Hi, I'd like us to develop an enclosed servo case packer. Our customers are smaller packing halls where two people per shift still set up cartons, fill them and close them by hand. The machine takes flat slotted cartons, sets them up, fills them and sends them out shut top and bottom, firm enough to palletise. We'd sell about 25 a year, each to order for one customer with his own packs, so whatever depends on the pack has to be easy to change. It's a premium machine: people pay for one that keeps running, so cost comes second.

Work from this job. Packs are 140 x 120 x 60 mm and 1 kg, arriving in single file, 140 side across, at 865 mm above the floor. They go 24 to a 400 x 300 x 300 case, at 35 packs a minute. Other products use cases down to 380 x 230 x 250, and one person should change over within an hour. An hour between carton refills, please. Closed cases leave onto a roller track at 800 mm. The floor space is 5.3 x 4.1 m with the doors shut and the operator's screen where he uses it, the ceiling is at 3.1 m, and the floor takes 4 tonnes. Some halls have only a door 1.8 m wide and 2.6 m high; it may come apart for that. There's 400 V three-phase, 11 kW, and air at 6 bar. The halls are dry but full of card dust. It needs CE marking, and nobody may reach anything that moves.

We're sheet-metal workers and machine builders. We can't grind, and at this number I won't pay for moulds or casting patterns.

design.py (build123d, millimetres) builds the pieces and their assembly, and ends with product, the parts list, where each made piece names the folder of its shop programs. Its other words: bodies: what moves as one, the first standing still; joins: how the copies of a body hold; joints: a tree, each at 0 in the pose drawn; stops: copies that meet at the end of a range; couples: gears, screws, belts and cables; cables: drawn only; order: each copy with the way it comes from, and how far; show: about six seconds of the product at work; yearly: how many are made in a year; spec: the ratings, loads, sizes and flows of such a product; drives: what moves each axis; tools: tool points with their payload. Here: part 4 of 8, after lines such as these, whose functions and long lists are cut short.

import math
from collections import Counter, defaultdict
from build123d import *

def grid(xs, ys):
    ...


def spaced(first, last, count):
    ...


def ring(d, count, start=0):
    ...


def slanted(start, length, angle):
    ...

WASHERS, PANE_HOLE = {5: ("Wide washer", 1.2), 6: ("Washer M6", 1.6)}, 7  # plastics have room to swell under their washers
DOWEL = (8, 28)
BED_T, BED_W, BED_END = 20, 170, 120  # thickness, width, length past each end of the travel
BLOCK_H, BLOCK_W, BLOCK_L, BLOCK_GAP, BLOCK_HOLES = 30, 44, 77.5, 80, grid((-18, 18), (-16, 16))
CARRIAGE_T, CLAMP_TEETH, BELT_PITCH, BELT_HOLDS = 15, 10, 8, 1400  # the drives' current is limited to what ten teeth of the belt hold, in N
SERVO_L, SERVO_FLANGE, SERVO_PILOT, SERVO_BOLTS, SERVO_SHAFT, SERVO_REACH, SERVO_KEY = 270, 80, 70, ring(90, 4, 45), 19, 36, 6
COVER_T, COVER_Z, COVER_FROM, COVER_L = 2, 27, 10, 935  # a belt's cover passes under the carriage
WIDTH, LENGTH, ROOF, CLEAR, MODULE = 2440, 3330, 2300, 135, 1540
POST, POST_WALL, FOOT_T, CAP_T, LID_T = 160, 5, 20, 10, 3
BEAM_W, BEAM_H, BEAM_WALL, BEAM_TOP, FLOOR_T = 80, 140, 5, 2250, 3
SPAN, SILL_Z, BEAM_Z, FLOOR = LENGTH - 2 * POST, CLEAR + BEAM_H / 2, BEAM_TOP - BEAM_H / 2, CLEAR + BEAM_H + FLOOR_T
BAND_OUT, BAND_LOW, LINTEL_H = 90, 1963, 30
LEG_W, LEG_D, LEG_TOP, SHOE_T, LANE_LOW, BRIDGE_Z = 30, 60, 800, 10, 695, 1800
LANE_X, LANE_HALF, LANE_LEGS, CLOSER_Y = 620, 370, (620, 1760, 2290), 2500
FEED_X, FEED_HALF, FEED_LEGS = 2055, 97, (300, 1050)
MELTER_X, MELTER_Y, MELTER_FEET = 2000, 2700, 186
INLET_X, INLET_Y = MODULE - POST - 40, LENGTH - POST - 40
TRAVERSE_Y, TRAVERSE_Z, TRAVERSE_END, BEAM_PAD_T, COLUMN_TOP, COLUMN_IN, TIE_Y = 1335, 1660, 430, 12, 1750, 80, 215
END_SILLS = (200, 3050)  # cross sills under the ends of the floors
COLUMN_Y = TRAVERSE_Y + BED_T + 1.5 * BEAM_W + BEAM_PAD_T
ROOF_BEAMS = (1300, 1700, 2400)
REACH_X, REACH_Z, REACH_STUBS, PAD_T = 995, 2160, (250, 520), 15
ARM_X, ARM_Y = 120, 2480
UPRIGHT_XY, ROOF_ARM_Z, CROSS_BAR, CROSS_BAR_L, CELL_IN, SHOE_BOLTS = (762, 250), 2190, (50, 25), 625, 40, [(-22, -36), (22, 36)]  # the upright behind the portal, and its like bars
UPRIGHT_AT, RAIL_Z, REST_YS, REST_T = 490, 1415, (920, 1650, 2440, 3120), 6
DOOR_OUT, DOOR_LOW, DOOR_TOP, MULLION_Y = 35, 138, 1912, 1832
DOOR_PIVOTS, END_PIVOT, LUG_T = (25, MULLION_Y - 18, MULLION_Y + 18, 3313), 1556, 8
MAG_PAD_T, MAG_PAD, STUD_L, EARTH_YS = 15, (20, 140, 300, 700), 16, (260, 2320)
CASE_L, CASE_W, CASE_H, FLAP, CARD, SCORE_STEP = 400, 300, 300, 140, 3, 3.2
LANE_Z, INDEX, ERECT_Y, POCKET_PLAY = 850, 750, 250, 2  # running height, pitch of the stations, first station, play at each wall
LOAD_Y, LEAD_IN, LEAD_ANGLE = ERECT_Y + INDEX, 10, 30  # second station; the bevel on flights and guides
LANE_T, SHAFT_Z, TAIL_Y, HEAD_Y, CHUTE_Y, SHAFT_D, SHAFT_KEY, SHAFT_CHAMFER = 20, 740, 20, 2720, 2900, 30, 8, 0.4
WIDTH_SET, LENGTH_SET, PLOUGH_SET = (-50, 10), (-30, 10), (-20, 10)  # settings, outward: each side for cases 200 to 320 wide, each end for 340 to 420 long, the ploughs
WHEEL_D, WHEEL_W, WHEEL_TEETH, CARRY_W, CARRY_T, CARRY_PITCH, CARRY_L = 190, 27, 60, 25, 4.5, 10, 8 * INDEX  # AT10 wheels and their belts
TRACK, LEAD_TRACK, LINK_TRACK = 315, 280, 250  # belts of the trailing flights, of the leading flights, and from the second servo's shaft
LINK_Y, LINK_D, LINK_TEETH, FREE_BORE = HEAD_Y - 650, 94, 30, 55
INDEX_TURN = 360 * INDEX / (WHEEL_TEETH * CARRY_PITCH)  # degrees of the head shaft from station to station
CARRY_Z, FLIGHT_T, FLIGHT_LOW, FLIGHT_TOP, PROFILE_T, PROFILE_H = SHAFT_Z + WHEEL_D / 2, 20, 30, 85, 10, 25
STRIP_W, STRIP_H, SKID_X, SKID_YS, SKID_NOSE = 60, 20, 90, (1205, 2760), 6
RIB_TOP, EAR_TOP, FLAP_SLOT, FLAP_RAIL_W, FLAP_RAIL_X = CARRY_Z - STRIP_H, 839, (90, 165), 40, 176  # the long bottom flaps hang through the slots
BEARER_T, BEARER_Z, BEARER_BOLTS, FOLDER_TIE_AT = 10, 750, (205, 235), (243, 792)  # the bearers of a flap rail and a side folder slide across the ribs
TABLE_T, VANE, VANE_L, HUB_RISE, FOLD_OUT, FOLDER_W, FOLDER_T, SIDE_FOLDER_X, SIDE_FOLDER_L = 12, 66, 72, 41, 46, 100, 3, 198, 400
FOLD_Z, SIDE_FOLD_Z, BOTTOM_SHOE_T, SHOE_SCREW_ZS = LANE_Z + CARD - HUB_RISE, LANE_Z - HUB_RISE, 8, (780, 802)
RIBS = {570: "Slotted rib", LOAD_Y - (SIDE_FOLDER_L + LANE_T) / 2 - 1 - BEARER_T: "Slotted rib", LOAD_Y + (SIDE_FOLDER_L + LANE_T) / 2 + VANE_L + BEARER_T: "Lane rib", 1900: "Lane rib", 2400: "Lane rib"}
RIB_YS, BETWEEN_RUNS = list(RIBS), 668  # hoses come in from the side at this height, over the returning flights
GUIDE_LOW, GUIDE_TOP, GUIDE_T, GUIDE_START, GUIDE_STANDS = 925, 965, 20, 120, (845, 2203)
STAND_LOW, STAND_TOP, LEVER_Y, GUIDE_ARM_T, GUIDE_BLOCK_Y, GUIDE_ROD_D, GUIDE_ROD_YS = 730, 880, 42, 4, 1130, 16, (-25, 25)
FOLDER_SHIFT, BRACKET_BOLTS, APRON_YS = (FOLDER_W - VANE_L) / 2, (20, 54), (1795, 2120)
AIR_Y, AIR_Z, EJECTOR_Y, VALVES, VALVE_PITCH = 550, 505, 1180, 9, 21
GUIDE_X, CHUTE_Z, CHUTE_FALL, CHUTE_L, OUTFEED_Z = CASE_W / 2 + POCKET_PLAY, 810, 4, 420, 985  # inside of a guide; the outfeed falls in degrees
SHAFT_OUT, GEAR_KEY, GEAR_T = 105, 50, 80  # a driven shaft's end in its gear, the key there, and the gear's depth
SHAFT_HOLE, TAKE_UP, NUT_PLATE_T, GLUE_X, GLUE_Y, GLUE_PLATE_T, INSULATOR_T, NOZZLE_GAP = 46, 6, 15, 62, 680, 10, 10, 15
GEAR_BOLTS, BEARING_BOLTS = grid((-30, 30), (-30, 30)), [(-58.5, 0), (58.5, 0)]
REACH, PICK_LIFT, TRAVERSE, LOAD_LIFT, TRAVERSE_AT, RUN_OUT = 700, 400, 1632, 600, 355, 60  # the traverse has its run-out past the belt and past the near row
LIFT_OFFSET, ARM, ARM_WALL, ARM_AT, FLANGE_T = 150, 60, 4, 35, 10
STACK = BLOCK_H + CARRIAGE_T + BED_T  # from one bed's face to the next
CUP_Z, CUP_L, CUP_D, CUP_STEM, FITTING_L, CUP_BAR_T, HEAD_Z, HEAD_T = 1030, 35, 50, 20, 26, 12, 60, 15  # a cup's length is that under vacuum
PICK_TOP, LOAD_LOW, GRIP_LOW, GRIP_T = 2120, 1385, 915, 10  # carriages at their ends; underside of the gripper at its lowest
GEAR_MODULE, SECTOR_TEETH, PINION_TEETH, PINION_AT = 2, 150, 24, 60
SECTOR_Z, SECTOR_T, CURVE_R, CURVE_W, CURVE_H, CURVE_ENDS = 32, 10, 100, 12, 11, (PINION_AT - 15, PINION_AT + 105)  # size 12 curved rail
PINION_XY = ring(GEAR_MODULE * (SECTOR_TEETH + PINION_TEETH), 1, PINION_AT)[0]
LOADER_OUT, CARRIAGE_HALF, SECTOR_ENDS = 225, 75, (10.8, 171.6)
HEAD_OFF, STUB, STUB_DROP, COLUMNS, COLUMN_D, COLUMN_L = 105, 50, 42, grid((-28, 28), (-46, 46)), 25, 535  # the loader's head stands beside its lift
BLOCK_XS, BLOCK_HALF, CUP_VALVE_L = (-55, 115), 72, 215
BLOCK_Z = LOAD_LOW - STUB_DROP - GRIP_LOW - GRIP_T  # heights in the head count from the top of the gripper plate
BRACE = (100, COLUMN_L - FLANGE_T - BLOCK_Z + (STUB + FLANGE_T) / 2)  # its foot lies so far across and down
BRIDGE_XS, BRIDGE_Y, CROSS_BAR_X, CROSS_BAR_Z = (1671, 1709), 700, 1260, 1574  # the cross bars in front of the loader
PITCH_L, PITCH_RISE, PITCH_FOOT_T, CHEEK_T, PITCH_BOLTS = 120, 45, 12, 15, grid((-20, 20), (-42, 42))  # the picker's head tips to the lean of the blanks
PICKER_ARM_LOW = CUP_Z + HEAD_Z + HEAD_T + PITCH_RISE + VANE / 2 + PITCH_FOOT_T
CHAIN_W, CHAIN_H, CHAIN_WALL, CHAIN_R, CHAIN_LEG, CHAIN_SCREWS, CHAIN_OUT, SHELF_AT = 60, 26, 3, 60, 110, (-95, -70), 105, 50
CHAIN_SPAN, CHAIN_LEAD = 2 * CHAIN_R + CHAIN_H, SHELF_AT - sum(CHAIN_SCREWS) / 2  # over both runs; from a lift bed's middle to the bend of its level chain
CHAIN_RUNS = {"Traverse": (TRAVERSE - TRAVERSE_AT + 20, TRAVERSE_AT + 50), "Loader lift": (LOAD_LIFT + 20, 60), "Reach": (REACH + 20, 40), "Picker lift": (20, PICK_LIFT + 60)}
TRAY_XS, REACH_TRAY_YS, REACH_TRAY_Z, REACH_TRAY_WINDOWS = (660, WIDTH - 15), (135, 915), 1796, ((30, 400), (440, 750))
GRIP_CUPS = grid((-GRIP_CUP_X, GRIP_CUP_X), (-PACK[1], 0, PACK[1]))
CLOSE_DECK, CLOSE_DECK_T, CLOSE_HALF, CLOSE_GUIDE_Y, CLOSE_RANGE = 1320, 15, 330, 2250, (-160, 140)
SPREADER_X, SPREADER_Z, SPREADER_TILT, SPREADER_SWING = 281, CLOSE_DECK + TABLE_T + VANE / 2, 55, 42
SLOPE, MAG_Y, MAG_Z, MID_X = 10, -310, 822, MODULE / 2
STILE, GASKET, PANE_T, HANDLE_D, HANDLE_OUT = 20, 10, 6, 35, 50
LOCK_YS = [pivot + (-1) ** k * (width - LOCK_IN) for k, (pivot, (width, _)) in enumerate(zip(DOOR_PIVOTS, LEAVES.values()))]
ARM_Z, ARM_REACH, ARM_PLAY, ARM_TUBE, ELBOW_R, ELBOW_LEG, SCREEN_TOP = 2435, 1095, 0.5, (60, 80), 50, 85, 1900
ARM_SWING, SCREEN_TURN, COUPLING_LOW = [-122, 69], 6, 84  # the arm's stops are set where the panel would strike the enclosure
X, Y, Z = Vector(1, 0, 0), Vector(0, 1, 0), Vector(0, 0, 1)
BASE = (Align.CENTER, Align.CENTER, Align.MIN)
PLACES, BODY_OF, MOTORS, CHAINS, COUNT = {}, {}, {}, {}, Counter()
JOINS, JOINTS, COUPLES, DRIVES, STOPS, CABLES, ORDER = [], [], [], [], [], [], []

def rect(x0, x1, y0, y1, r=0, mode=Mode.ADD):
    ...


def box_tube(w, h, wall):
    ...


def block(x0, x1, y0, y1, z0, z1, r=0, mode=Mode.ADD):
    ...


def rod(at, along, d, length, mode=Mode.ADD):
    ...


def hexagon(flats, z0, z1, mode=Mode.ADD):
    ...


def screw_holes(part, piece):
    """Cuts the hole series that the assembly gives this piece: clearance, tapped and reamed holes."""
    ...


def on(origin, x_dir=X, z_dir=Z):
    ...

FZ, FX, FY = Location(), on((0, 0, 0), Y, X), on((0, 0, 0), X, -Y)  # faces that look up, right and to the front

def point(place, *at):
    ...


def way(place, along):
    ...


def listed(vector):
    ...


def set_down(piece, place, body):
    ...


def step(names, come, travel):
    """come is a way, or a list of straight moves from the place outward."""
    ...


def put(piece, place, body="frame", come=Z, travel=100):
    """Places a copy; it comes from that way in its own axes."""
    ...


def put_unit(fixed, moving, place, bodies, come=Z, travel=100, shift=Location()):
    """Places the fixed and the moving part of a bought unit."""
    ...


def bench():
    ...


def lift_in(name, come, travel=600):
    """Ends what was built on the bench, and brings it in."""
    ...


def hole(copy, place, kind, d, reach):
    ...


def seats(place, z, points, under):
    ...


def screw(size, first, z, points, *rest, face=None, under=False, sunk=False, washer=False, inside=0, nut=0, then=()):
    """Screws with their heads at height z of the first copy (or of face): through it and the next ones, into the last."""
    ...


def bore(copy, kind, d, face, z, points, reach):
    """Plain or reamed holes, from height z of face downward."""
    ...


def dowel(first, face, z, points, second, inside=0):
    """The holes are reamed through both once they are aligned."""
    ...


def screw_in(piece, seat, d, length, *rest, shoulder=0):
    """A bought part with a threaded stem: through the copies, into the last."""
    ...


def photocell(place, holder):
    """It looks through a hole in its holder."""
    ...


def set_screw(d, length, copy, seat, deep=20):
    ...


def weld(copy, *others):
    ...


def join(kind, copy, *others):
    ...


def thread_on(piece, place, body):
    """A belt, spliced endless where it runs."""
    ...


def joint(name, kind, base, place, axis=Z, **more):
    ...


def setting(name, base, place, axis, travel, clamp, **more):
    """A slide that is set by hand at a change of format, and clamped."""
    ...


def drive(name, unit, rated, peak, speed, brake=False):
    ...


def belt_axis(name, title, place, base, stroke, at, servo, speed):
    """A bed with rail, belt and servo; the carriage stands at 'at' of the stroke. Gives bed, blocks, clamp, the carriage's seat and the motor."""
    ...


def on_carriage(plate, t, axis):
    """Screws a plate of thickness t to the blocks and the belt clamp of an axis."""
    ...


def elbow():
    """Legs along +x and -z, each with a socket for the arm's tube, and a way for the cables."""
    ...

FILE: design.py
def make_wide_washer():
    with BuildPart() as part:
        with BuildSketch(Plane.XZ):
            Polygon((2.65, 0), (7.5, 0), (7.5, WASHERS[5][1]), (2.65, WASHERS[5][1]), align=None)
        revolve(axis=Axis.Z)
    return part.part


def make_washer_m6():
    with BuildPart() as part:
        with BuildSketch():
            Circle(6)
            Circle(3.2, mode=Mode.SUBTRACT)
        extrude(amount=WASHERS[6][1])
    return part.part


def make_dowel():
    with BuildPart() as part:
        rod((0, 0, 0), Z, *DOWEL)
        chamfer(part.edges().filter_by(GeomType.CIRCLE), 0.5)
    return part.part


def make_rear_guard():
    with BuildPart() as part:
        with BuildSketch():
            rect(55, WIDTH - MODULE - 55, 200, 2200, 8)
        extrude(amount=PANE_T)
        screw_holes(part, "Rear guard")
    return part.part


def make_grommet_25():
    with BuildPart() as part:
        with BuildSketch(Plane.XZ):
            Polygon((8, 2), (15, 2), (15, 0), (12.6, 0), (12.6, -BEAM_WALL), (8, -BEAM_WALL), align=None)
        revolve(axis=Axis.Z)
    return part.part


def make_conduit():  # lines the screen cable's way through beam and pad
    with BuildPart() as part:
        with BuildSketch():
            Circle(12.6)
            Circle(10.7, mode=Mode.SUBTRACT)
        extrude(amount=ROOF - BEAM_TOP + BEAM_H - BEAM_WALL)
    return part.part


def make_floor_gland():
    with BuildPart() as part:
        rod((0, 0, -10), Z, 25, 34)
        hexagon(30, 0, 5)
        hexagon(29, 9, 21)
        rod((0, 0, -10), Z, 16, 34, mode=Mode.SUBTRACT)
    return part.part


def make_gland_nut():
    with BuildPart() as part:
        hexagon(30, 0, 5)
        rod((0, 0, 0), Z, 25, 5, mode=Mode.SUBTRACT)
    return part.part


def make_swivel_base():
    with BuildPart() as part:
        block(-62, 68, -78, 78, 0, 16, 14)
        with BuildSketch(Plane.XZ):
            Polygon((0, 16), (50, 16), (50, 46), (47, 50), (0, 50), align=None)
        revolve(axis=Axis.Z)
        rod((0, 0, 0), Z, 40, 50, mode=Mode.SUBTRACT)
        rod((0, 0, 20), Z, 70.1, 30, mode=Mode.SUBTRACT)
        screw_holes(part, "Swivel base")
    return part.part


def make_swivel_head():
    with BuildPart() as part:
        elbow()
        rod((0, 0, -ELBOW_LEG), Z, 92, 22)
        rod((0, 0, -ELBOW_LEG), -Z, 70, 29.9)
        rod((0, 0, -50), -Z, 40, 70, mode=Mode.SUBTRACT)
        screw_holes(part, "Swivel head")
    return part.part


def make_arm_elbow():
    with BuildPart() as part:
        elbow()
        screw_holes(part, "Arm elbow")
    return part.part


def make_arm_boom():
    with BuildPart() as part:
        with BuildSketch():
            box_tube(*ARM_TUBE, 6)
        extrude(amount=ARM_REACH - 2 * ELBOW_R)
        screw_holes(part, "Arm boom")
    return part.part


def make_arm_drop():
    with BuildPart() as part:
        with BuildSketch():
            box_tube(*ARM_TUBE, 6)
        extrude(amount=ARM_Z - ELBOW_R - SCREEN_TOP + 60)
        screw_holes(part, "Arm drop")
    return part.part


def make_coupling_socket():
    with BuildPart() as part:
        rod((0, 0, -20), -Z, 98, COUPLING_LOW - 20)
        block(-42, 42, -50, 50, -COUPLING_LOW, 0, mode=Mode.INTERSECT)
        with BuildSketch(Plane.XY.offset(-60)):
            RectangleRounded(ARM_TUBE[0] + ARM_PLAY, ARM_TUBE[1] + ARM_PLAY, 12)
        extrude(amount=40, mode=Mode.SUBTRACT)
        rod((0, 0, -COUPLING_LOW), Z, 64.1, 18, mode=Mode.SUBTRACT)
        rod((0, 0, 0), -Z, 28, COUPLING_LOW, mode=Mode.SUBTRACT)
        screw_holes(part, "Coupling socket")
    return part.part


def make_coupling_spigot():
    with BuildPart() as part:
        rod((0, 0, -COUPLING_LOW - 8), Z, 64, 25.9)
        rod((0, 0, -COUPLING_LOW), -Z, 50, 33)
        rod((0, 0, 0), -Z, 28, 130, mode=Mode.SUBTRACT)
        screw_holes(part, "Coupling spigot")
    return part.part


def make_screen_housing():
    with BuildPart() as part:
        block(-240, 240, -375, 0, 50, 88, 6)
        block(-42, 42, -230, -COUPLING_LOW - 8, -46, 50, 8)
        rod((0, -COUPLING_LOW, 0), -Y, 50.2, 34, mode=Mode.SUBTRACT)
        block(-15, 15, -165, -COUPLING_LOW, -15, 15, mode=Mode.SUBTRACT)
        block(-200, 200, -285, -50, 86, 88, mode=Mode.SUBTRACT)
        with Locations((0, -330, 68)):
            with GridLocations(34, 1, 5, 1):
                Cylinder(11, 20, align=BASE, mode=Mode.SUBTRACT)
        rod((175, -330, 68), Z, 22, 20, mode=Mode.SUBTRACT)
        block(-100, 200, -350, -95, 52, 68, mode=Mode.SUBTRACT)  # room for the wiring
        block(-15, 15, -165, -135, 0, 52, mode=Mode.SUBTRACT)
        screw_holes(part, "Screen housing")
    return part.part


def make_screen_glass():
    with BuildPart() as part:
        block(-199, 199, -284, -51, 86, 88.3)
    return part.part


# ---- The frames ----
SIDES = (FZ, Pos(WIDTH, LENGTH, 0) * Rot(0, 0, 180))  # the far side repeats the door side


def along_x(x, y, z):
    return on((x, y, z), Y, X)


def along_y(x, y, z):
    return on((x, y, z), X, Y)


def corner_post(piece, x, y, turn=0):
    plate = put("Foot plate", Pos(x, y, CLEAR))
    post = weld(put(piece, Pos(x, y, CLEAR + FOOT_T) * Rot(0, 0, turn)), plate)
    return post, plate, weld(put("Post cap", Pos(x, y, ROOF - LID_T - CAP_T)), post)


def upright(piece, x, y, floor):
    shoe = weld(put("Leg shoe", Pos(x, y, FLOOR)), floor)
    return weld(put(piece, Pos(x, y, FLOOR + SHOE_T)), shoe)


def hinge_lug(piece, place, come, holder):
    """The flange of its bush faces the door."""
    lug = weld(put(piece, place, come=come), holder)
    bore(lug, "ream", 14, place, LUG_T, [(0, 0)], LUG_T)
    join("press", put("Hinge bush", place * (Pos(0, 0, LUG_T) if place.position.Z < DOOR_LOW else Rot(180, 0, 0)), travel=15), lug)


def earth_stud(place, holder):
    return weld(put("Earth stud", place, travel=20), holder)


def frame_module(side, x0, x1, size, cross_ys, floor_piece):
    """Posts, sills, floor and top beams; side is the long side that has doors."""
    xs, outer = (x0 + POST / 2, x1 - POST / 2), int(side is not SIDES[0])
    front = [corner_post("Post", x, POST / 2, turn) for x, turn in zip(xs, (0, 180))]
    rear = [corner_post("Rear post", x, LENGTH - POST / 2) for x in xs]
    door_posts, joint_posts = ([front[k][0], rear[k][0]] for k in (outer, 1 - outer))
    joint_x = MODULE + BEAM_W * (outer - 0.5)
    m = {"front": front, "rear": rear, "door posts": [front[outer], rear[outer]][::1 - 2 * outer]}
    m["door sill"] = weld(put("Door sill", side * along_y(BEAM_W / 2, POST, SILL_Z), come=-Y), *door_posts)
    m["sill"] = weld(put("Joint beam", along_y(joint_x, POST, SILL_Z) * Rot(0, 0, 180 * outer), come=[Z * 100]), *joint_posts)
    m["end sill"] = weld(put(size + " end beam", along_x(x0 + POST, BEAM_W / 2, SILL_Z), come=Y), *(p[0] for p in front))
    weld(put(size + " end beam", along_x(x0 + POST, LENGTH - BEAM_W / 2, SILL_Z), come=Y), *(p[0] for p in rear))
    cross = [weld(put(size + " cross sill", along_x(x0 + BEAM_W, y, SILL_Z), come=Y), m["door sill"], m["sill"]) for y in cross_ys]
    m["floor"] = weld(put(floor_piece, Pos(x0 + BEAM_W, POST, FLOOR - FLOOR_T)), *cross)
    mullion = m["mullion"] = weld(put("Mullion", side * Pos(BEAM_W / 2 - 10, MULLION_Y, CLEAR + BEAM_H)), m["door sill"])
    lintel = weld(put("Lintel", side * along_y(BEAM_W / 2 - 20, POST, BAND_LOW - LINTEL_H / 2), come=-Y), mullion, *door_posts)
    m["lock brackets"] = [weld(put("Lock bracket", side * on((0, y, 0), Z, Y), come=-X), lintel) for y in LOCK_YS]
    m["cabinet beam"] = weld(put("Cabinet beam", side * along_y(POST - BEAM_W / 2, POST, BEAM_Z), come=-Y), *door_posts)
    m["beam"] = weld(put("Joint beam", along_y(joint_x, POST, BEAM_Z) * Rot(0, 0, 180 * outer), come=[Z * 100]), *joint_posts)
    weld(put(size + " end beam", along_x(x0 + POST, LENGTH - BEAM_W / 2, BEAM_Z), come=Y), *(p[0] for p in rear))
    first, last = m["door posts"]
    for y, low, high in zip(DOOR_PIVOTS, (first[1], m["door sill"], m["door sill"], last[1]), (first[0], mullion, mullion, last[0])):
        hinge_lug("Long lug", side * Pos(-DOOR_OUT, y, CLEAR - LUG_T), -Z, low)
        hinge_lug("Short lug", side * Pos(-DOOR_OUT, y, DOOR_TOP + 4), -X, high)
    m["column"] = weld(put("Loader column", Pos(x1 - BEAM_W - COLUMN_IN, COLUMN_Y, CLEAR + BEAM_H)), cross[cross_ys.index(COLUMN_Y)])
    return m


def leg_pair(centre, half, y, floor):
    return [upright("Lane leg", centre + s * (half + LEG_W / 2), y, floor) for s in (-1, 1)]


def level_feet(module):
    for _, plate, _ in module["front"] + module["rear"]:
        spot = PLACES[plate] * Pos(0, 0, -CLEAR)
        bore(plate, "tap", 20, PLACES[plate], FOOT_T, [(0, 0)], FOOT_T)
        bench()
        put_unit("Foot base", "Foot stem", spot, ("frame", "frame"))
        put("Lock nut", spot * Pos(0, 0, CLEAR - 18))
        lift_in("foot of " + plate, -Z, 80)


def door_rest(place, sill):
    screw("hex M5x16", put("Door rest", place * Pos(0, 0, CLEAR - REST_T), come=-Z, travel=60), 0, grid((20,), (-20, 20)), sill, under=True)


bench()
cell = frame_module(SIDES[0], 0, MODULE, "Long", (*LANE_LEGS, COLUMN_Y, *END_SILLS), "Lane floor")
lane_legs = [leg_pair(LANE_X, LANE_HALF, y, cell["floor"]) for y in LANE_LEGS]
for y in ROOF_BEAMS:
    weld(put("Roof beam", along_x(POST, y, BEAM_Z), come=Y), cell["cabinet beam"], cell["beam"])
picker_stubs, picker_pads = [], []
for y in REACH_STUBS:
    stub = weld(put("Picker stub", along_x(REACH_X + BED_T + PAD_T, y, REACH_Z), come=-Z), cell["beam"])
    picker_stubs.append(stub)
    picker_pads.append(weld(put("Picker pad", along_x(REACH_X + BED_T, y, REACH_Z), come=-Z), stub))
weld(put("Tie rod", along_x(BEAM_W, TIE_Y, BEAM_TOP + 15), come=Y), cell["cabinet beam"], cell["beam"])
arm_pad = weld(put("Arm pad", Pos(ARM_X, ARM_Y, BEAM_TOP)), cell["cabinet beam"])
mag_pads = [weld(put("Magazine pad", along_x(x, 0, 0), come=Z * -s), post[0]) for post, s, x in zip(cell["front"], (-1, 1), (POST, MODULE - POST - MAG_PAD_T))]
frame_studs = [earth_stud(on((POST - BEAM_W / 2, EARTH_YS[0], BEAM_TOP - BEAM_H), X, -Z), cell["cabinet beam"])]
level_feet(cell)
for x in (INLET_X, INLET_X - 60):  # for mains and air
    bore(cell["floor"], "plain", 25.5, FZ, FLOOR, [(x, INLET_Y)], FLOOR_T)
    put("Floor gland", Pos(x, INLET_Y, FLOOR), travel=30)
    put("Gland nut", Pos(x, INLET_Y, FLOOR - FLOOR_T - 5), come=-Z, travel=30)
for y in REST_YS:
    door_rest(Pos(0, y, 0), cell["door sill"])
lift_in("module 1", Z)
bench()
wing = frame_module(SIDES[1], MODULE, WIDTH, "Short", (*FEED_LEGS, COLUMN_Y, CLOSER_Y, END_SILLS[1]), "Feed floor")
switch_beam = weld(put("Short end beam", on((WIDTH - POST, BEAM_W / 2, BEAM_Z), Y, -X), come=-Y), *(p[0] for p in wing["front"]))
feed_legs = [leg_pair(FEED_X, FEED_HALF, y, wing["floor"]) for y in FEED_LEGS]
for z, come, k in ((CLEAR - LUG_T, -Z, 1), (ROOF - LID_T, Z, 2)):
    hinge_lug("Long lug", Pos(END_PIVOT, -DOOR_OUT, z) * Rot(0, 0, 90), come, wing["front"][0][k])
side_upright = weld(put("Mullion", Pos(WIDTH - BEAM_W / 2 + 10, UPRIGHT_AT, CLEAR + BEAM_H), come=X), wing["door sill"])
side_rail = weld(put("Side rail", along_y(WIDTH - BEAM_W / 2, POST, RAIL_Z), come=X), side_upright, wing["front"][1][0])
melter_pads = [weld(put("Melter pad", Pos(MELTER_X + s * MELTER_FEET, MELTER_Y, FLOOR)), wing["floor"]) for s in (-1, 1)]
bridge_sill = weld(put("Short cross sill", along_x(MODULE + BEAM_W, BRIDGE_Y, SILL_Z), come=-Y), wing["door sill"], wing["sill"])
frame_studs.append(earth_stud(on((MODULE + BEAM_W / 2, EARTH_YS[1], BEAM_TOP - BEAM_H), X, -Z), wing["beam"]))
level_feet(wing)
rail_plate = put("Rail plate", along_x(WIDTH - BEAM_W + 14, UPRIGHT_AT, RAIL_Z), come=-Z)
for holder, spots in ((side_upright, grid((-22, 22), (-24, 0, 24))), (side_rail, grid((-138,), (-24, 0)))):
    screw("hex M6x12", rail_plate, 0, spots, holder, under=True)
for y in REST_YS:
    door_rest(SIDES[1] * Pos(0, y, 0), wing["door sill"])
door_rest(Pos(END_PIVOT + 235, 0, 0) * Rot(0, 0, 90), wing["end sill"])
lift_in("module 2", X)
for level, z in (("sill", SILL_Z), ("beam", BEAM_Z)):  # the module joint
    screw("cap M12x30", wing[level], MODULE + BEAM_WALL, grid((400, 1550, 2850), (z,)), cell[level], face=FX, inside=BEAM_W - BEAM_WALL, nut=2 * BEAM_WALL)
    dowel(wing[level], FX, MODULE + BEAM_WALL, grid((470, 2780), (z,)), cell[level], inside=BEAM_W - BEAM_WALL)
for module, k in ((cell, 1), (wing, 0)):  # these plug the holes for the lifting eyes
    for _, _, cap in (module["front"][k], module["rear"][k]):
        plug_seats = seats(PLACES[cap], CAP_T, ring(80, 4, 45)[1:3], False)
        step([set_down("Button screw M8x12", seat, "frame") for seat in plug_seats], Z, 20)


# ---- The case lane ----
def wheel_on_shaft(piece, place, body, grub_z):
    put("Key", place, body, X, 20)
    wheel = put(piece, place, body, -Z if place.position.X < LANE_X else Z, 260)
    set_screw(8, 8, wheel, place * Pos(0, 0, grub_z) * Rot(0, -90, 0) * Pos(0, 0, SHAFT_D / 2 + 8), 85)
    return wheel


def free_wheel(name, y, s, shaft_body):
    """A wheel of the leading flights, which runs free on a shaft of the trailing ones."""
    place = on((LANE_X + s * LEAD_TRACK, y, SHAFT_Z), Y, X * -s)
    sleeve, wheel = put_unit("Double wheel sleeve", "Double wheel", place, (shaft_body, name), -Z, 300)
    set_screw(6, 8, sleeve, place * on((SHAFT_D / 2 + 8, 0, 53), Y, X))
    joint(name, "hinge", "frame", place, Z * s)
    return wheel


def flange_bearing(place, body, *holders):
    housing, inner = put_unit("Bearing housing", "Bearing ring", place, ("frame", body))
    screw("hex M14x50" if len(holders) > 1 else "hex M14x30", housing, 14, BEARING_BOLTS, *holders)
    set_screw(6, 8, inner, place * Pos(0, 0, 35.2) * Rot(-90, 0, 0) * Pos(0, 0, SHAFT_D / 2 + 8))


def bevel_gearmotor(name, place, side, shaft, rated, speed):
    """Its flange lies on the side plate; the motor hangs down."""
    put("Key", PLACES[shaft] * Pos(0, 0, GEAR_KEY), name, X, 20)
    parts = [set_down(piece, place, body) for piece, body in (("Bevel gear", "frame"), ("Bevel motor", "frame"), ("Bevel hollow shaft", name))]
    step(parts, way(place, -Z), 130)
    screw("cap M8x80", parts[0], 10 - GEAR_T, GEAR_BOLTS, side, under=True)
    set_screw(6, 8, parts[2], place * on((0, SHAFT_D / 2 + 8, -GEAR_T - 16), X, Y))
    joint(name, "hinge", "frame", along_x(*place.position), -Z)
    drive(name, parts[::2], rated, 2 * rated, speed, True)


def folder(name, place, pieces, base, swing, torque=10, turn=0, length=0):
    """An air actuator with a hub and its plate; turn is that of the actuator's case, and a plate whose length is given points the other way."""
    actuator, shaft, hub_piece, plate = pieces
    bench()
    unit = put_unit(actuator, shaft, place * Rot(0, 0, turn), (base, name), Y, shift=Rot(0, 0, -turn))
    bench()
    hub = put(hub_piece, place, name)
    weld(put(plate, place * on((0, HUB_RISE, length), -X if length else X, -Y), name, -Z), hub)
    lift_in(name + " plate", way(place, Z), 27)
    hole(hub, place * Rot(180, 0, 0), "socket", 12, 28)
    set_screw(6, 8, hub, place * Pos(0, 0, 14) * Rot(0, -90, 0) * Pos(0, 0, 13))
    lift_in(name, Z, 200)
    joint(name, "hinge", base, place, Z if length else -Z, range=swing)
    drive(name, unit, torque, torque, 300)
    return unit[0], hub


def seat_vane(actuator, support, t):
    screw("cap M6x25" if t > 4 else "button M6x12", support, VANE / 2 + t, grid((-13, 13), (-55, -20)), actuator, face=PLACES[actuator] * Rot(90, 0, 0))


def insulate(head, support, t, place):
    """Place is the support's underside."""
    insulator = put("Gun insulator", place * on((0, -25, -INSULATOR_T / 2), X, Y), BODY_OF[support], Y, 40)
    copy = put(head, place * Pos(0, 0, -INSULATOR_T), BODY_OF[support], -Z, 220)
    screw("cap M5x50" if t > 10 else "cap M5x30", support, t, grid((0,), (-14, 14)), insulator, copy, face=place)
    return copy


def on_belt(s):
    """So far along the transport belts from the top of the tail wheels: y is the way they run, z points away from them."""
    if s < CARRY_L / 2:
        return Pos(LANE_X, TAIL_Y + s, CARRY_Z)
    return Pos(LANE_X, HEAD_Y + CARRY_L / 2 - s, CARRY_Z - WHEEL_D) * Rot(180, 0, 0)


# The first station folds the short bottom flaps. The long ones hang while the index takes the case over the glue head;
# the second station folds them, and the loader presses the joint with the first packs.
VANE_UNIT, END_FOLDERS, SIDE_FOLDERS = ("Vane actuator", "Vane shaft", "Folder hub"), {"rear folder": 90, "front folder": 270}, {"near folder": -1, "far folder": 1}
SPREADERS = {"near spreader": 0, "far spreader": 180}
CLEAR_OF_FLAPS = {"closer": CLOSE_RANGE[1], "picker lift": -PICK_LIFT, **dict.fromkeys(SPREADERS, -SPREADER_SWING)}
LIFTED_OUT = {"opened case": 280, "spread case": 130, "tucked case": 130}  # the lane is emptied before it is set to a narrower case
bench()
table = put("Folder table", Pos(LANE_X, ERECT_Y, LANE_LOW - TABLE_T))
for name, turn in END_FOLDERS.items():
    place, base = Pos(LANE_X, ERECT_Y, FOLD_Z) * Rot(0, 0, turn) * on((-CASE_L / 2 - FOLD_OUT, FOLDER_SHIFT, 0), X, -Y), name + " length"
    bracket = put("Folder bracket", place * Pos(0, 0, -VANE_L), base, Y)
    bolts = screw("button M6x16", bracket, LANE_LOW + 4 - FOLD_Z, grid((-8 - LENGTH_SET[0],), BRACKET_BOLTS), table, face=place * Rot(-90, 0, 0))
    setting(base, "frame", PLACES[bolts[0]], -X, LENGTH_SET, (bracket, table))
    seat_vane(folder(name, place, (*VANE_UNIT, "Folder plate"), base, [0, 90], turn=-90)[0], bracket, 4)
screw("cap M5x30", table, 0, grid((0,), (-9, 9)), put("Saddle", along_x(LANE_X, ERECT_Y, 0), come=Y), under=True)
strip_posts = [put("Strip post", on((LANE_X, ERECT_Y, 0), X * s, Y * -s), come=Y) for s in (-1, 1)]
for post, s in zip(strip_posts, (-1, 1)):
    screw("cap M6x25", table, 0, grid((s * (FLAP_SLOT[1] + 15), s * TRACK), (0,)), post, under=True)
ribs = [put(piece, on((LANE_X, y + LANE_T / 2, 0), X, -Y), come=Y) for y, piece in RIBS.items()]
bottom_shoe = put("Bottom shoe", along_x(LANE_X, 0, 0), come=Y)
for rib, s in zip(ribs, (1, -1, -1)):
    screw("cap M5x30", rib, LANE_T * (s > 0), grid((0,), SHOE_SCREW_ZS), bottom_shoe, under=s < 0)

for (name, s), post in zip(SIDE_FOLDERS.items(), strip_posts):  # a side's flap rail and folder are one carriage, which is set to the case's width
    body = name + " width"
    place = on((LANE_X + s * SIDE_FOLDER_X, LOAD_Y + SIDE_FOLDER_L / 2, SIDE_FOLD_Z), X, -Y)
    holders = list(zip((post, *ribs), (ERECT_Y, *RIB_YS), (1, 1, 1, -1)))
    spots = [on((LANE_X, y + side * (LANE_T + BEARER_T) / 2, 0), X * s, Y * -s) for _, y, side in holders]
    bench()
    pivot_bearer = put("Rail bearer", spots[2], body)
    pivot = place * Pos(0, 0, SIDE_FOLDER_L + 1) * Rot(180, 0, 0)
    bore(pivot_bearer, "ream", 14, pivot, 0, [(0, 0)], BEARER_T)
    join("press", put("Hinge bush", pivot, body, travel=15), pivot_bearer)
    tie = put("Folder tie", along_y(LANE_X + s * FOLDER_TIE_AT[0], pivot.position.Y, FOLDER_TIE_AT[1]), body)
    screw("cap M6x25", pivot_bearer, -BEARER_T, [(0, 0)], tie, face=PLACES[tie], under=True)
    actuator, hub = folder(name, place, ("Twin vane actuator", "Twin vane shaft", "Side folder hub", "Side folder plate"), body, [0, 90], 20, length=SIDE_FOLDER_L * (s > 0))
    actuator_bearer = put("Rail bearer", spots[3], body, Z * -s)
    screw("cap M6x25", actuator_bearer, SIDE_FOLDER_L + VANE_L + 1 + BEARER_T, [(0, 0)], tie, face=PLACES[tie])
    screw("cap M6x25", actuator_bearer, -VANE_L - BEARER_T, grid((-20, 20), (-20, 20)), actuator, face=place, under=True)
    screw_in("Pivot screw", place * Pos(0, 0, SIDE_FOLDER_L), 10, 14, hub, shoulder=12)
    bearers = [*[put("Rail bearer", spot, body) for spot in spots[:2]], pivot_bearer, actuator_bearer]
    flap_rail = put("Flap rail", along_y(LANE_X + s * FLAP_RAIL_X, 60, EAR_TOP + 3), body, -Y)
    for bearer in bearers[:3]:
        screw("button M5x16", flap_rail, EAR_TOP + 6, [(LANE_X + s * (FLAP_RAIL_X + 12), PLACES[bearer].position.Y)], bearer, face=FZ)
    lift_in(body, Z, 150)
    for bearer, (holder, _, side) in zip(bearers, holders):
        screw("cap M8x25", bearer, -side * s * BEARER_T / 2, grid(BEARER_BOLTS, (BEARER_Z,)), holder, under=side * s > 0)
    setting(body, "frame", spots[2] * Pos(BEARER_BOLTS[0], BEARER_Z, 0), X, WIDTH_SET, (pivot_bearer, ribs[1]), after=CLEAR_OF_FLAPS | LIFTED_OUT)
# Two servos share the transport: one turns the head shaft and the trailing flights, the other the link shaft and the leading flights. Their phase is the pocket's length.
wheels, lane_shafts, free_wheels, LANE_SIDES = {}, {}, {}, {"near": -1, "far": 1}
for body, end, y, along in (("transport", "head", HEAD_Y, 1), ("transport tail", "tail", TAIL_Y, -1)):
    lane_shafts[body] = put("Head shaft", on((LANE_X - along * (LANE_HALF + SHAFT_OUT), y, SHAFT_Z), Y, X * along), body, Z * along, 900)
    free_wheels[body] = [free_wheel(f"{side} {end} wheel", y, s, body) for side, s in LANE_SIDES.items()]
    wheels[body] = [wheel_on_shaft("Transport wheel", along_x(LANE_X + s * TRACK, y, SHAFT_Z), body, 0) for s in (-1, 1)]
link_shaft = put("Head shaft", along_x(LANE_X - LANE_HALF - SHAFT_OUT, LINK_Y, SHAFT_Z), "leading transport", travel=900)
link_pulleys = [wheel_on_shaft("Link pulley", along_x(LANE_X + s * LINK_TRACK, LINK_Y, SHAFT_Z), "leading transport", 0) for s in (-1, 1)]
for pulley, wheel in zip(link_pulleys, free_wheels["transport"]):
    COUPLES.append({"follows": BODY_OF[wheel], "drive": "leading transport", "between": [wheel, pulley], "belt": thread_on("Link belt", PLACES[pulley], "frame")})
nut_plates = [put("Nut plate", on((LANE_X + s * (LANE_HALF - LANE_T - NUT_PLATE_T), TAIL_Y, SHAFT_Z), Y, X * s)) for s in (-1, 1)]
lane_beams = [put("Lane beam", along_x(LANE_X - LANE_HALF, 0, 0), come=-Z, travel=160), put("Lane beam", along_x(LANE_X + LANE_HALF - LANE_T, 0, 0), travel=160)]
for beam, nut_plate, s in zip(lane_beams, nut_plates, (-1, 1)):
    outside = LANE_X + s * LANE_HALF
    screw("cap M6x25", table, 0, grid((s * (LANE_HALF - LANE_T / 2),), (-80, 80, 240)), beam, under=True)
    for rib, y in zip(ribs, RIB_YS):
        screw("cap M8x40", beam, outside, grid((y,), (738, 782)), rib, face=FX, under=s < 0)
    flange_bearing(on((outside, TAIL_Y, SHAFT_Z), Y, X * s), "transport tail", beam, nut_plate)
    take_up = put("Tension block", on((outside, TAIL_Y + 100, SHAFT_Z), Y, X * s))
    screw("button M6x30", take_up, NUT_PLATE_T, grid((0,), (-20, 20)), beam)
    put("Nut M6", PLACES[take_up] * on((-10, 0, NUT_PLATE_T / 2), Y, -X), come=[X * s * 30])
    set_screw(6, 30, take_up, PLACES[take_up] * on((4, 0, NUT_PLATE_T / 2), Y, X))  # pushes the bearing's ear; the nut locks it
bench()
glue_plate = put("Glue plate", Pos(LANE_X, GLUE_Y, LANE_LOW - GLUE_PLATE_T))
glue_head = insulate("Bottom glue head", glue_plate, GLUE_PLATE_T, PLACES[glue_plate])
lift_in("bottom glue", -Z, 220)
for beam, s in zip(lane_beams, (-1, 1)):
    screw("cap M6x25", glue_plate, 0, grid((s * (LANE_HALF - LANE_T / 2),), (-30, 30)), beam, under=True)
joint("transport tail", "hinge", "frame", along_x(LANE_X, TAIL_Y, SHAFT_Z), -Z)
for post, s in zip(strip_posts, (-1, 1)):
    bearers = [(post, ERECT_Y), *zip(ribs, RIB_YS)]
    strip = put("Wear strip", along_y(LANE_X + s * (TRACK + LEAD_TRACK) / 2, TAIL_Y + 110, CARRY_Z - STRIP_H / 2), come=-Y)
    for bearer, y in bearers:
        screw("cap M6x25", strip, CARRY_Z - 8, [(PLACES[strip].position.X, y)], bearer, face=FZ, sunk=True, washer=True)
    bar = put("Skid bar", along_y(LANE_X + s * SKID_X, SKID_YS[0], (LANE_Z + CARRY_Z) / 2 - STRIP_H), come=-Y)
    skid = put("Skid", along_y(LANE_X + s * SKID_X, SKID_YS[0], LANE_Z - STRIP_H / 2), come=-Y)
    for bearer, y in bearers[3:]:
        screw("cap M6x40", skid, LANE_Z - 8, [(LANE_X + s * SKID_X, y)], bar, bearer, face=FZ, sunk=True, washer=True)

# A pocket is a trailing and a leading flight, each bolted to a profile on its own two belts; the belts carry eight pockets round.
# A flight that goes round a wheel in the next index slides to it and turns about it.
lead_belts, carry_belts = ([thread_on("Transport belt", on((LANE_X + s * (track - CARRY_W / 2), TAIL_Y, SHAFT_Z), Y, X * s), "frame") for s in (-1, 1)] for track in (LEAD_TRACK, TRACK))
COUPLES.append({"follows": "transport tail", "drive": "transport", "between": [wheels["transport tail"][0], wheels["transport"][0]], "belt": carry_belts[0]})
for idler, wheel, belt in zip(free_wheels["transport tail"], free_wheels["transport"], lead_belts):
    COUPLES.append({"follows": BODY_OF[idler], "drive": BODY_OF[wheel], "between": [idler, wheel], "belt": belt})
TRANSPORTS = ("transport", "leading transport")
POCKET_HALF, FLIGHT_FRONT, HALF_ROUND, JOG = CASE_L / 2 + POCKET_PLAY, PROFILE_T / 2 + FLIGHT_T, CARRY_L / 2 - HEAD_Y + TAIL_Y, 40
FLIGHT_AT = {f"flight {2 * k + n + 1}": ERECT_Y - TAIL_Y + k * INDEX + d for k in range(CARRY_L // INDEX) for n, d in enumerate((-POCKET_HALF - FLIGHT_FRONT, POCKET_HALF - PROFILE_T / 2))}
TO_WHEEL = {name: way_left for name, s in FLIGHT_AT.items() if (way_left := HEAD_Y - TAIL_Y - s % (CARRY_L / 2)) < INDEX}
ON_WHEELS = {key: value for k, (name, way_left) in enumerate(TO_WHEEL.items()) for key, value in ((name + ".slide", way_left), (name + ".turn", 60 + 60 * (k % 2)))}
for k, (name, s) in enumerate(FLIGHT_AT.items()):
    seat = on_belt(s)
    track, belts, drivers = (LEAD_TRACK, lead_belts, free_wheels["transport"]) if k % 2 else (TRACK, carry_belts, wheels["transport"])
    profiles = [put("Belt profile", seat * Pos(x, 0, 0), name, travel=40) for x in (-track, track)]
    flight = put("Flight", seat * (on((0, PROFILE_T / 2, 0), -X, Y) if k % 2 else on((0, FLIGHT_FRONT, 0), X, -Y)), name, Y)
    for profile in profiles:
        screw("cap M5x30", flight, FLIGHT_FRONT, [(0, CARRY_T + PROFILE_H / 2)], profile, face=PLACES[profile] * on((0, 0, 0), -X, Y), washer=True)
    if name in TO_WHEEL:
        way_left, other = TO_WHEEL[name], f"flight {(k ^ 1) + 1}"
        room = {other + ".slide": -JOG} if k % 2 else {other + ".slide": -JOG, other + ".turn": 180}
        joint(name, "turn-slide", "frame", seat * Pos(0, 0, -WHEEL_D / 2), Y, about=listed(-X), range={"slide": [min(-JOG, 2 * way_left + HALF_ROUND - INDEX), way_left], "turn": [0, 180]},
              holds_by=[profiles[0], belts[0]], after={**CLEAR_OF_FLAPS, **dict.fromkeys(TRANSPORTS, 90), **room, name + ".slide": way_left})
    else:
        joint(name, "slide", "frame", seat * Pos(-TRACK, 0, 0), Y, range=[0, INDEX], after=ON_WHEELS)
        n = s > CARRY_L / 2
        COUPLES.append({"follows": name, "drive": BODY_OF[drivers[n]], "ratio": INDEX / INDEX_TURN, "between": [profiles[n], drivers[n]], "belt": belts[n]})
lift_in("lane", [Z * 150, X * 30, Y * -3200])
for name, y, shaft in zip(TRANSPORTS, (HEAD_Y, LINK_Y), (lane_shafts["transport"], link_shaft)):
    flange_bearing(along_x(LANE_X + LANE_HALF, y, SHAFT_Z), name, lane_beams[1])
    bevel_gearmotor(name, along_x(LANE_X - LANE_HALF, y, SHAFT_Z), lane_beams[0], shaft, 85, 600)
for k, (beam, s) in enumerate(zip(lane_beams, (-1, 1))):
    for legs, y in zip(lane_legs, LANE_LEGS):
        screw("hex M8x50", legs[k], LANE_X + s * (LANE_HALF + LEG_W), grid((y - 14, y + 14), (715, 780)), beam, face=FX, under=s < 0)
    name, stand_x, rod_z = ("near lane guide", "far lane guide")[k], LANE_HALF + LANE_T / 2, GUIDE_LOW + 12
    guide_block, *stands = [put(piece, on((LANE_X + s * LANE_HALF, y, STAND_LOW), Y * s, X * s)) for piece, y in (("Guide block", GUIDE_BLOCK_Y), *[("Guide stand", y) for y in GUIDE_STANDS])]
    for stand in (guide_block, *stands):
        screw("cap M8x40", stand, LANE_T, grid((-18, 18), (18, 52)), beam)
    bench()
    guide = put("Lane guide", on((LANE_X + s * (GUIDE_X + GUIDE_T / 2), (GUIDE_START, HEAD_Y)[k], (GUIDE_LOW + GUIDE_TOP) / 2), X * -s, Y * -s), name)
    arms = [put("Guide arm", on((LANE_X + s * stand_x, y, STAND_TOP), -X * s), name) for y in GUIDE_STANDS]
    for arm in arms:
        screw("button M5x16", arm, GUIDE_TOP - STAND_TOP + GUIDE_ARM_T, grid((stand_x - GUIDE_X - (GUIDE_T + LEAD_IN) / 2,), (-40, 40)), guide)
    lift_in(name, Z, 100)
    for y in GUIDE_ROD_YS:  # they take the packs' thrust at the loading station
        seat = on((LANE_X + s * (GUIDE_X + GUIDE_T), GUIDE_BLOCK_Y + y, rod_z), Y, X * s)
        bore(guide_block, "plain", GUIDE_ROD_D + 0.25, PLACES[guide_block], LANE_T, [(y, rod_z - STAND_LOW)], LANE_T)
        screw("cap M6x25", guide, 7 - GUIDE_T, [(0, 0)], put("Guide rod", seat, name, travel=230), face=seat, under=True, sunk=True)
    for arm, stand in zip(arms, stands):
        for y in (-LEVER_Y, LEVER_Y):
            screw_in("Clamp lever", PLACES[arm] * Pos(0, y, GUIDE_ARM_T) * Rot(0, 0, -90 * s), 8, 20, stand)
    setting(name, "frame", PLACES[arms[0]], -X, WIDTH_SET, (arms[0], stands[0]), after=CLEAR_OF_FLAPS | LIFTED_OUT)
apron = put("Lane apron", on((LANE_X - LANE_HALF, APRON_YS[1], LEG_TOP), X, -Y), come=Y, travel=30)
screw("button M6x12", apron, LEG_TOP + 3, grid((LANE_X - LANE_HALF + LANE_T / 2,), (APRON_YS[0] + 30, APRON_YS[1] - 90)), lane_beams[0], face=FZ)
CHUTE = Pos(LANE_X, CHUTE_Y, CHUTE_Z) * Rot(-CHUTE_FALL, 0, 0)
bench()
outfeed = put("Outfeed plate", CHUTE)
for x in (-SKID_X, SKID_X):
    screw("button M5x10", outfeed, -3, grid((x,), (35, CHUTE_L - 35)), put("Wheel rail", CHUTE * Pos(x, 0, 0)), under=True)
muting_cells = [photocell(CHUTE * Pos(0, y, -3) * Rot(180, 0, 0), outfeed) for y in (260, 340)]
lift_in("outfeed", Z, 200)
for beam, s in zip(lane_beams, (-1, 1)):
    screw("button M6x16", outfeed, LANE_X + s * (LANE_HALF - LANE_T - 3), grid((CHUTE_Y + 30, CHUTE_Y + 170), (730, 770)), beam, face=FX, under=s > 0, then=[Y * 500])

# Air unit, valve island and ejectors hang on the near legs
LEG_FACE = LANE_X - LANE_HALF - LEG_W
air_bracket = put("Air bracket", on((LEG_FACE, AIR_Y, AIR_Z), Y, X) * Pos(0, 0, -6), come=-Z)
screw("button M6x12", air_bracket, 0, grid((LANE_LEGS[0] - AIR_Y,), (-62, 62)), lane_legs[0][0], under=True)
air_unit = put("Air unit", on((LEG_FACE - 6, AIR_Y, AIR_Z), -Y, -X))
screw("button M5x10", air_unit, 4, grid((-131, 131), (-30, 30)), air_bracket)
valve_plate = put("Valve plate", on((LEG_FACE, LANE_LEGS[1], 460), Y, X) * Pos(0, 0, -6), come=[X * -40, Y * -110, X * -500])
screw("button M6x12", valve_plate, 0, grid((0,), (-70, 30)), lane_legs[1][0], under=True)
valves = put("Valve island", on((LEG_FACE - 6, LANE_LEGS[1] - 150, 570), -Y, -X))
screw("button M5x10", valves, 4, grid((-107, 107), (-35, 35)), valve_plate)
ejectors = [put("Ejector", on((LEG_FACE - 6, EJECTOR_Y, z), Y, -X)) for z in (420, 588)]
for ejector in ejectors:
    screw("button M5x10", ejector, 4, grid((-66, 66), (0,)), valve_plate)


# ---- Picker and loader: a level belt axis that carries an upright one ----
def energy_chain(title, place, bodies, come):
    """Place is the back of its fixed run under the middle of the bend; x points into the bend."""
    CHAINS[title] = (place, *bodies)
    pair = [set_down(title + " chain", place, bodies[0]), set_down("Chain bend", place, bodies[1])]
    step(pair, come, 100)
    return pair


def fasten_run(run, title, *holders):
    screw("cap M4x20" if len(holders) > 1 else "button M4x8", run, CHAIN_WALL, grid([x - CHAIN_RUNS[title][0] for x in (48, 72)], (0,)), *holders, face=PLACES[run] * Rot(-90, 0, 0))


def fasten_leg(bend, holder):
    screw("button M4x8", bend, CHAIN_WALL - CHAIN_SPAN, grid(CHAIN_SCREWS, (0,)), holder, face=PLACES[bend] * Rot(90, 0, 0), inside=CHAIN_H - CHAIN_WALL)


def level_chain(title, place, body, bed, back, *holders):
    """Back is the way from the lift's bed to the chain."""
    run, bend = energy_chain(title, place, ("frame", body), [Z * 25, way(place, -X) * 100])
    fasten_run(run, title, *holders)
    shelf = put("Chain shelf", on(point(place, SHELF_AT - CHAIN_LEAD, CHAIN_SPAN, 0) - back * CHAIN_OUT, back, back.cross(Z)), body, Z, 200)
    screw("button M6x16", shelf, 4, grid((26,), (-20, 20)), bed, face=PLACES[shelf] * FX)
    fasten_leg(bend, shelf)


def cover_belt(bed, count):
    for k in range(count):
        cover = put("Axis cover", PLACES[bed] * Pos(k * (COVER_L + 2) - BED_END, 0, BED_T), come=Y, travel=90)
        screw("button M5x10", cover, BED_W / 2 + COVER_T, grid(spaced(45, 795, 4), (BED_T / 2,)), bed, face=PLACES[cover] * Rot(-90, 0, 0))


def gantry(names, titles, place, strokes, ats, lift_place, lift_servo, speeds):
    level = belt_axis(names[0], titles[0], place, "frame", strokes[0], ats[0], "Servo", speeds[0])
    cross = put("Cross carriage", level[3], names[0])
    on_carriage(cross, CARRIAGE_T, level)
    bench()
    lift = belt_axis(names[1], titles[1], lift_place, names[0], strokes[1], ats[1], lift_servo, speeds[1])
    lift_in(titles[1], way(place, Z), 100)
    screw("cap M8x25", lift[0], CARRIAGE_T + BED_T - 9, grid((-LIFT_OFFSET - 75, -LIFT_OFFSET + 75), (-50, 50)), cross, face=level[3], sunk=True)
    carriage = put("Lift carriage", lift[3], names[1])
    on_carriage(carriage, CARRIAGE_T, lift)
    up = way(lift_place, X).Z  # the lift's chain stands beside the carriage, with its bend on top
    chain = lift[3] * Pos(40 * up, (CARRIAGE_HALF + CHAIN_SPAN) * up, CARRIAGE_T / 2) * on((0, 0, 0), X * up, -Z)
    bracket = put("Chain bracket", chain * Pos(60 - CHAIN_RUNS[titles[1]][0], 0, 0) * FX, names[0], -X)
    screw("button M6x16", bracket, BLOCK_H + BED_T + CARRIAGE_T / 2 + 4, grid((CHAIN_SPAN,), (-14, 14)), lift[0], face=PLACES[bracket] * Rot(-90, 0, 0))
    run, bend = energy_chain(titles[1], chain, names, way(chain, -Z))
    fasten_run(run, titles[1], bracket)
    fasten_leg(bend, carriage)
    return level, lift, carriage


def brace(top, holders):
    copy = put("Head brace", on(top, X, -Y), BODY_OF[holders[0]])
    for spot, holder in zip(((0, 0), (BRACE[0], -BRACE[1])), holders):
        screw("button M5x16", copy, 4, [spot], holder)


def bar_cell(bar):
    return photocell(PLACES[bar] * on((0, CROSS_BAR[1] / 2, CROSS_BAR_L - CELL_IN), Z, Y), bar)


def cups(bar, t, spots, fitting="Cup fitting"):
    """Gives their fittings, which lock them from behind."""
    for seat in spots:
        screw_in("Suction cup", seat, 10, CUP_STEM, bar)
    return [put(fitting, seat * Pos(0, 0, -t) * Rot(180, 0, 0), BODY_OF[bar], travel=15) for seat in spots]


TRAVERSE_X = FEED_X + RUN_OUT + HEAD_OFF - LIFT_OFFSET
LOADER_X = TRAVERSE_X - TRAVERSE_AT + LIFT_OFFSET
bench()
traverse_beam = put("Traverse beam", along_x(TRAVERSE_END, TRAVERSE_Y + BED_T + BEAM_W / 2, TRAVERSE_Z))
beam_pads = [weld(put("Beam pad", on((PLACES[module["column"]].position.X, TRAVERSE_Y + BED_T + BEAM_W, TRAVERSE_Z), X, Y)), traverse_beam) for module in (cell, wing)]
lift_in("traverse beam", [Y * -20, X * -2600])
for module, beam_pad in zip((cell, wing), beam_pads):
    column_bolts = grid([PLACES[module["column"]].position.X + x for x in (-40, 40)], (TRAVERSE_Z - 50, TRAVERSE_Z + 50))
    screw("cap M10x30", module["column"], BEAM_W / 2 - COLUMN_Y - BEAM_WALL, column_bolts, beam_pad, face=FY, under=True, inside=BEAM_W - BEAM_WALL, then=[Y * 500, X * -2600])
    bore(traverse_beam, "tap", 10, FY, -TRAVERSE_Y - BED_T - BEAM_W / 2, column_bolts, BEAM_W / 2)
tray = put("Chain tray", along_x(TRAY_XS[0], TRAVERSE_Y + BED_T + 5, TRAVERSE_Z + 90), come=Y)
screw("button M5x10", tray, TRAVERSE_Z + 93, grid((TRAY_XS[0] + 12,), (TRAVERSE_Y + BED_T + 28, TRAVERSE_Y + BED_T + 52)), traverse_beam, face=FZ)
bench()
traverse, loader_lift, loader_carriage = gantry(("loader traverse", "loader lift"), ("Traverse", "Loader lift"), on((TRAVERSE_X, TRAVERSE_Y, TRAVERSE_Z), -X, -Y), (TRAVERSE, LOAD_LIFT), (TRAVERSE_AT, LOAD_LIFT),
                                                on((LOADER_X, TRAVERSE_Y - STACK, LOAD_LOW), Z, -Y), "Servo", (1900, 1500))
HEAD = Pos(LOADER_X - HEAD_OFF, LOAD_Y, GRIP_LOW + GRIP_T + LOAD_LIFT)
GRIP = HEAD * Pos(0, 0, -GRIP_T)
bench()
stub_pad = put("Stub pad", loader_lift[3] * Pos(0, ARM_AT, CARRIAGE_T), "loader lift")
stub = weld(put("Loader stub", PLACES[stub_pad] * Pos(-STUB_DROP, 0, FLANGE_T), "loader lift"), stub_pad)
column_plates = [weld(put("Column plate", HEAD * Pos(0, 0, BLOCK_Z + s * (STUB + FLANGE_T) / 2), "loader lift", Z * s), stub) for s in (-1, 1)]
columns = [weld(put("Guide column", HEAD * Pos(x, y, 0), "loader lift", -Z, 200), *column_plates) for x, y in COLUMNS]
yoke = weld(put("Column plate", HEAD * Pos(0, 0, COLUMN_L - FLANGE_T) * Rot(0, 180, 0), "loader lift", -Z), *columns)
lift_in("loader head", -Y, 100)
screw("cap M8x25", stub_pad, FLANGE_T, grid((5, 45), (-12, 12)), loader_carriage)
bench()
gripper = put("Gripper plate", GRIP, "loader lift")
loader_cups = cups(gripper, GRIP_T, seats(GRIP, 0, GRIP_CUPS, True), "Cup valve")
lift_in("gripper", -Z, 230)
for column, spot in zip(columns, COLUMNS):
    screw("cap M8x25", gripper, 0, [spot], column, under=True)
brace(point(HEAD, 0, -BLOCK_HALF, COLUMN_L - FLANGE_T), (yoke, column_plates[0]))
loader_manifold = put("Vacuum manifold", PLACES[column_plates[0]] * Rot(0, 180, 0) * Pos(0, 0, FLANGE_T / 2), "loader lift", [X * -200])
screw("button M4x8", loader_manifold, 4, grid((-20, 20), (0,)), column_plates[0], then=[Z * -25, X * -200])
lift_in("loader", [Y * -350, Z * -230, X * -900, Y * 330, X * -1600])
screw("button M6x30", traverse[0], -TRAVERSE_Y, grid((*spaced(470, 1520, 4), 2070), (TRAVERSE_Z - 74, TRAVERSE_Z + 74)), traverse_beam, face=FY, then=[Y * -700, X * -2400])
dowel(traverse[0], FY, -TRAVERSE_Y, grid((510, 1570), (TRAVERSE_Z - 72,)), traverse_beam)
level_chain("Traverse", on((LOADER_X + CHAIN_LEAD, TRAVERSE_Y + BED_T + BEAM_W / 2, TRAVERSE_Z + 93), X, -Y), "loader traverse", loader_lift[0], Y, tray, traverse_beam)
cover_belt(traverse[0], 2)

CREASE = Pos(LANE_X + CASE_W / 2, ERECT_Y + CASE_L / 2, CUP_Z)
OPENED = CREASE * Rot(0, 0, -90)
REACH_Y = 190
bench()
reach, picker_lift, picker_carriage = gantry(("picker reach", "picker lift"), ("Reach", "Picker lift"), on((REACH_X, REACH_Y, REACH_Z), Y, -X), (REACH, PICK_LIFT), (REACH, PICK_LIFT),
                                             on((REACH_X - STACK, REACH_Y + REACH - LIFT_OFFSET, PICK_TOP), -Z, -X), "Angle servo", (1500, 1000))
ARM_END = Pos(*tuple(point(picker_lift[3], 0, ARM_AT, CARRIAGE_T + ARM / 2))[:2], PICKER_ARM_LOW)
bench()
picker_flange = put("Arm flange", ARM_END, "picker lift")
picker_arm = weld(put("Picker arm", ARM_END * Pos(0, 0, FLANGE_T), "picker lift"), picker_flange)
lift_in("Picker arm", -X, 100)
screw("button M8x12", picker_arm, CARRIAGE_T + ARM_WALL, grid((-45, 45), (ARM_AT - 12, ARM_AT + 12)), picker_carriage, face=picker_lift[3], inside=ARM - ARM_WALL)
picker_manifold = put("Vacuum manifold", ARM_END * on((-ARM / 2, 0, 90), -Y, -X), "picker lift")
screw("button M4x8", picker_manifold, 4, grid((-20, 20), (0,)), picker_arm)
bench()
head = put("Picker head", CREASE * Pos(0, 0, HEAD_Z), "picker pitch")
PINION_PLACE = CREASE * Pos(*PINION_XY, HEAD_Z + HEAD_T) * Rot(180, 0, 0)
opener_motor = put_unit("Angle servo", "Angle servo shaft", PINION_PLACE, ("picker pitch", "opener pinion"), -Z)
screw("button M6x30", head, HEAD_T, SERVO_BOLTS, opener_motor[0], face=PINION_PLACE)
pinion = put("Pinion", PINION_PLACE * Pos(0, 0, SERVO_REACH - 14), "opener pinion")
screw("cap M6x25", pinion, 22, [(0, 0)], opener_motor[1])
bench()
sector = put("Sector", OPENED * Pos(0, 0, SECTOR_Z), "opener")
curve, curve_block = put_unit("Curved rail", "Curved rail block", OPENED * Pos(0, 0, SECTOR_Z + SECTOR_T), ("opener", "picker pitch"), shift=Rot(0, 0, 90 + PINION_AT))
screw("cap M4x20", sector, 0, [slanted((0, 0), CURVE_R, a) for a in spaced(CURVE_ENDS[0] + 8, CURVE_ENDS[1] - 7, 6)], curve, under=True)
opening_arm = put("Opening arm", OPENED * Pos(0, 0, SECTOR_Z - SECTOR_T), "opener", -Z)
screw("button M6x16", opening_arm, 0, grid((98, 126), (58,)), sector, under=True)
swinging_bar = put("Swinging cup bar", OPENED * on((0, CUP_L + CUP_BAR_T, 0), X, -Y), "opener", -Y)
screw("cap M6x25", opening_arm, SECTOR_T, grid((200, 260, 325), (CUP_L + CUP_BAR_T / 2,)), swinging_bar)
opener_cups = cups(swinging_bar, CUP_BAR_T, seats(PLACES[swinging_bar], CUP_BAR_T, grid((140, 300), (0,)), False))
lift_in("opening arm", -Z, 60)
screw("cap M4x20", head, HEAD_Z + HEAD_T - SECTOR_Z - SECTOR_T, grid((CURVE_R - 15, CURVE_R + 15), (-9, 9)), curve_block, face=PLACES[curve_block])
fixed_bar = put("Fixed cup bar", CREASE * on((0, CUP_L + CUP_BAR_T, 0), X, -Y), "picker pitch", -Y)
screw("button M6x30", head, HEAD_T, grid((-235, -195), (CUP_L + CUP_BAR_T / 2,)), fixed_bar)
picker_cups = cups(fixed_bar, CUP_BAR_T, seats(PLACES[fixed_bar], CUP_BAR_T, grid((-220, -80), (0,)), False))
PITCH_AT = along_x(*tuple(ARM_END.position)[:2], CUP_Z + HEAD_Z + HEAD_T + PITCH_RISE)
bench()
pitch_unit = put_unit("Pitch actuator", "Pitch shaft", PITCH_AT, ("picker width", "picker pitch"))
pitch_cheeks = [put("Pitch cheek", PITCH_AT * Pos(0, 0, s * (PITCH_L + CHEEK_T + 2) / 2), "picker pitch", Z * s, 30) for s in (-1, 1)]
for cheek in pitch_cheeks:
    bore(cheek, "ream", 12, PLACES[cheek], CHEEK_T / 2, [(0, 0)], CHEEK_T)
    set_screw(6, 8, cheek, PLACES[cheek] * on((13, 0, 0), Y, X))
lift_in("pitch unit", Z, 100)

for cheek in pitch_cheeks:
    screw("button M6x30", head, PITCH_RISE + HEAD_T, grid((-16, 16), (0,)), cheek, face=PLACES[cheek] * Rot(90, 0, 0))
lift_in("picker head", -Z, 300)
screw("cap M8x25", picker_flange, FLANGE_T, PITCH_BOLTS, pitch_unit[0])
setting("picker width", "picker lift", ARM_END, X, WIDTH_SET, (pitch_unit[0], picker_flange), after={"picker lift": -PICK_LIFT})  # it sets the opener's pivot on the crease
joint("picker pitch", "hinge", "picker width", PITCH_AT, -Z, range=[0, SLOPE])
drive("picker pitch", pitch_unit, 32, 32, 90)
lift_in("picker", [X * -280, Y * -1300])
for pad_plate, y in zip(picker_pads, REACH_STUBS):
    screw("cap M8x40", reach[0], REACH_X, grid((y - 45, y + 45), (REACH_Z - 75, REACH_Z + 75)), pad_plate, face=FX, under=True, then=[X * -200, Y * -800])
    dowel(reach[0], FX * Rot(180, 0, 0), -REACH_X, [(y, 75 - REACH_Z)], pad_plate)
REACH_CHAIN_X = REACH_X - STACK + BED_T + CHAIN_OUT
reach_tray = put("Reach tray", Pos(0, REACH_TRAY_YS[0], 0), come=-Y, travel=950)
for stub, y in zip(picker_stubs, REACH_STUBS):
    screw("button M6x12", reach_tray, REACH_Z - BEAM_W / 2 - 4, grid((REACH_CHAIN_X + CHAIN_W / 2 + 33,), (y - 18, y + 18)), stub, face=FZ, under=True)
level_chain("Reach", on((REACH_CHAIN_X, REACH_Y + REACH - LIFT_OFFSET + CHAIN_LEAD, REACH_TRAY_Z), Y, X), "picker reach", picker_lift[0], X, reach_tray)
cover_belt(reach[0], 1)
bench()
roof_pad = put("Leg shoe", along_x(POST, UPRIGHT_XY[1] - sum(CROSS_BAR) / 2, ROOF_ARM_Z))
roof_arm = weld(put("Cross bar", PLACES[roof_pad] * Pos(0, 0, SHOE_T), come=Y), roof_pad)
blank_cell = bar_cell(weld(put("Cross bar", on((*UPRIGHT_XY, BEAM_TOP - 5), -X, -Z), come=Y), roof_arm))
lift_in("roof upright", [X * 10, Y * -500])
screw("cap M8x25", roof_pad, SHOE_T, SHOE_BOLTS, cell["cabinet beam"])
joint("opener", "hinge", "picker pitch", CREASE * Pos(0, 0, SECTOR_Z + SECTOR_T / 2), range=[0, 90])
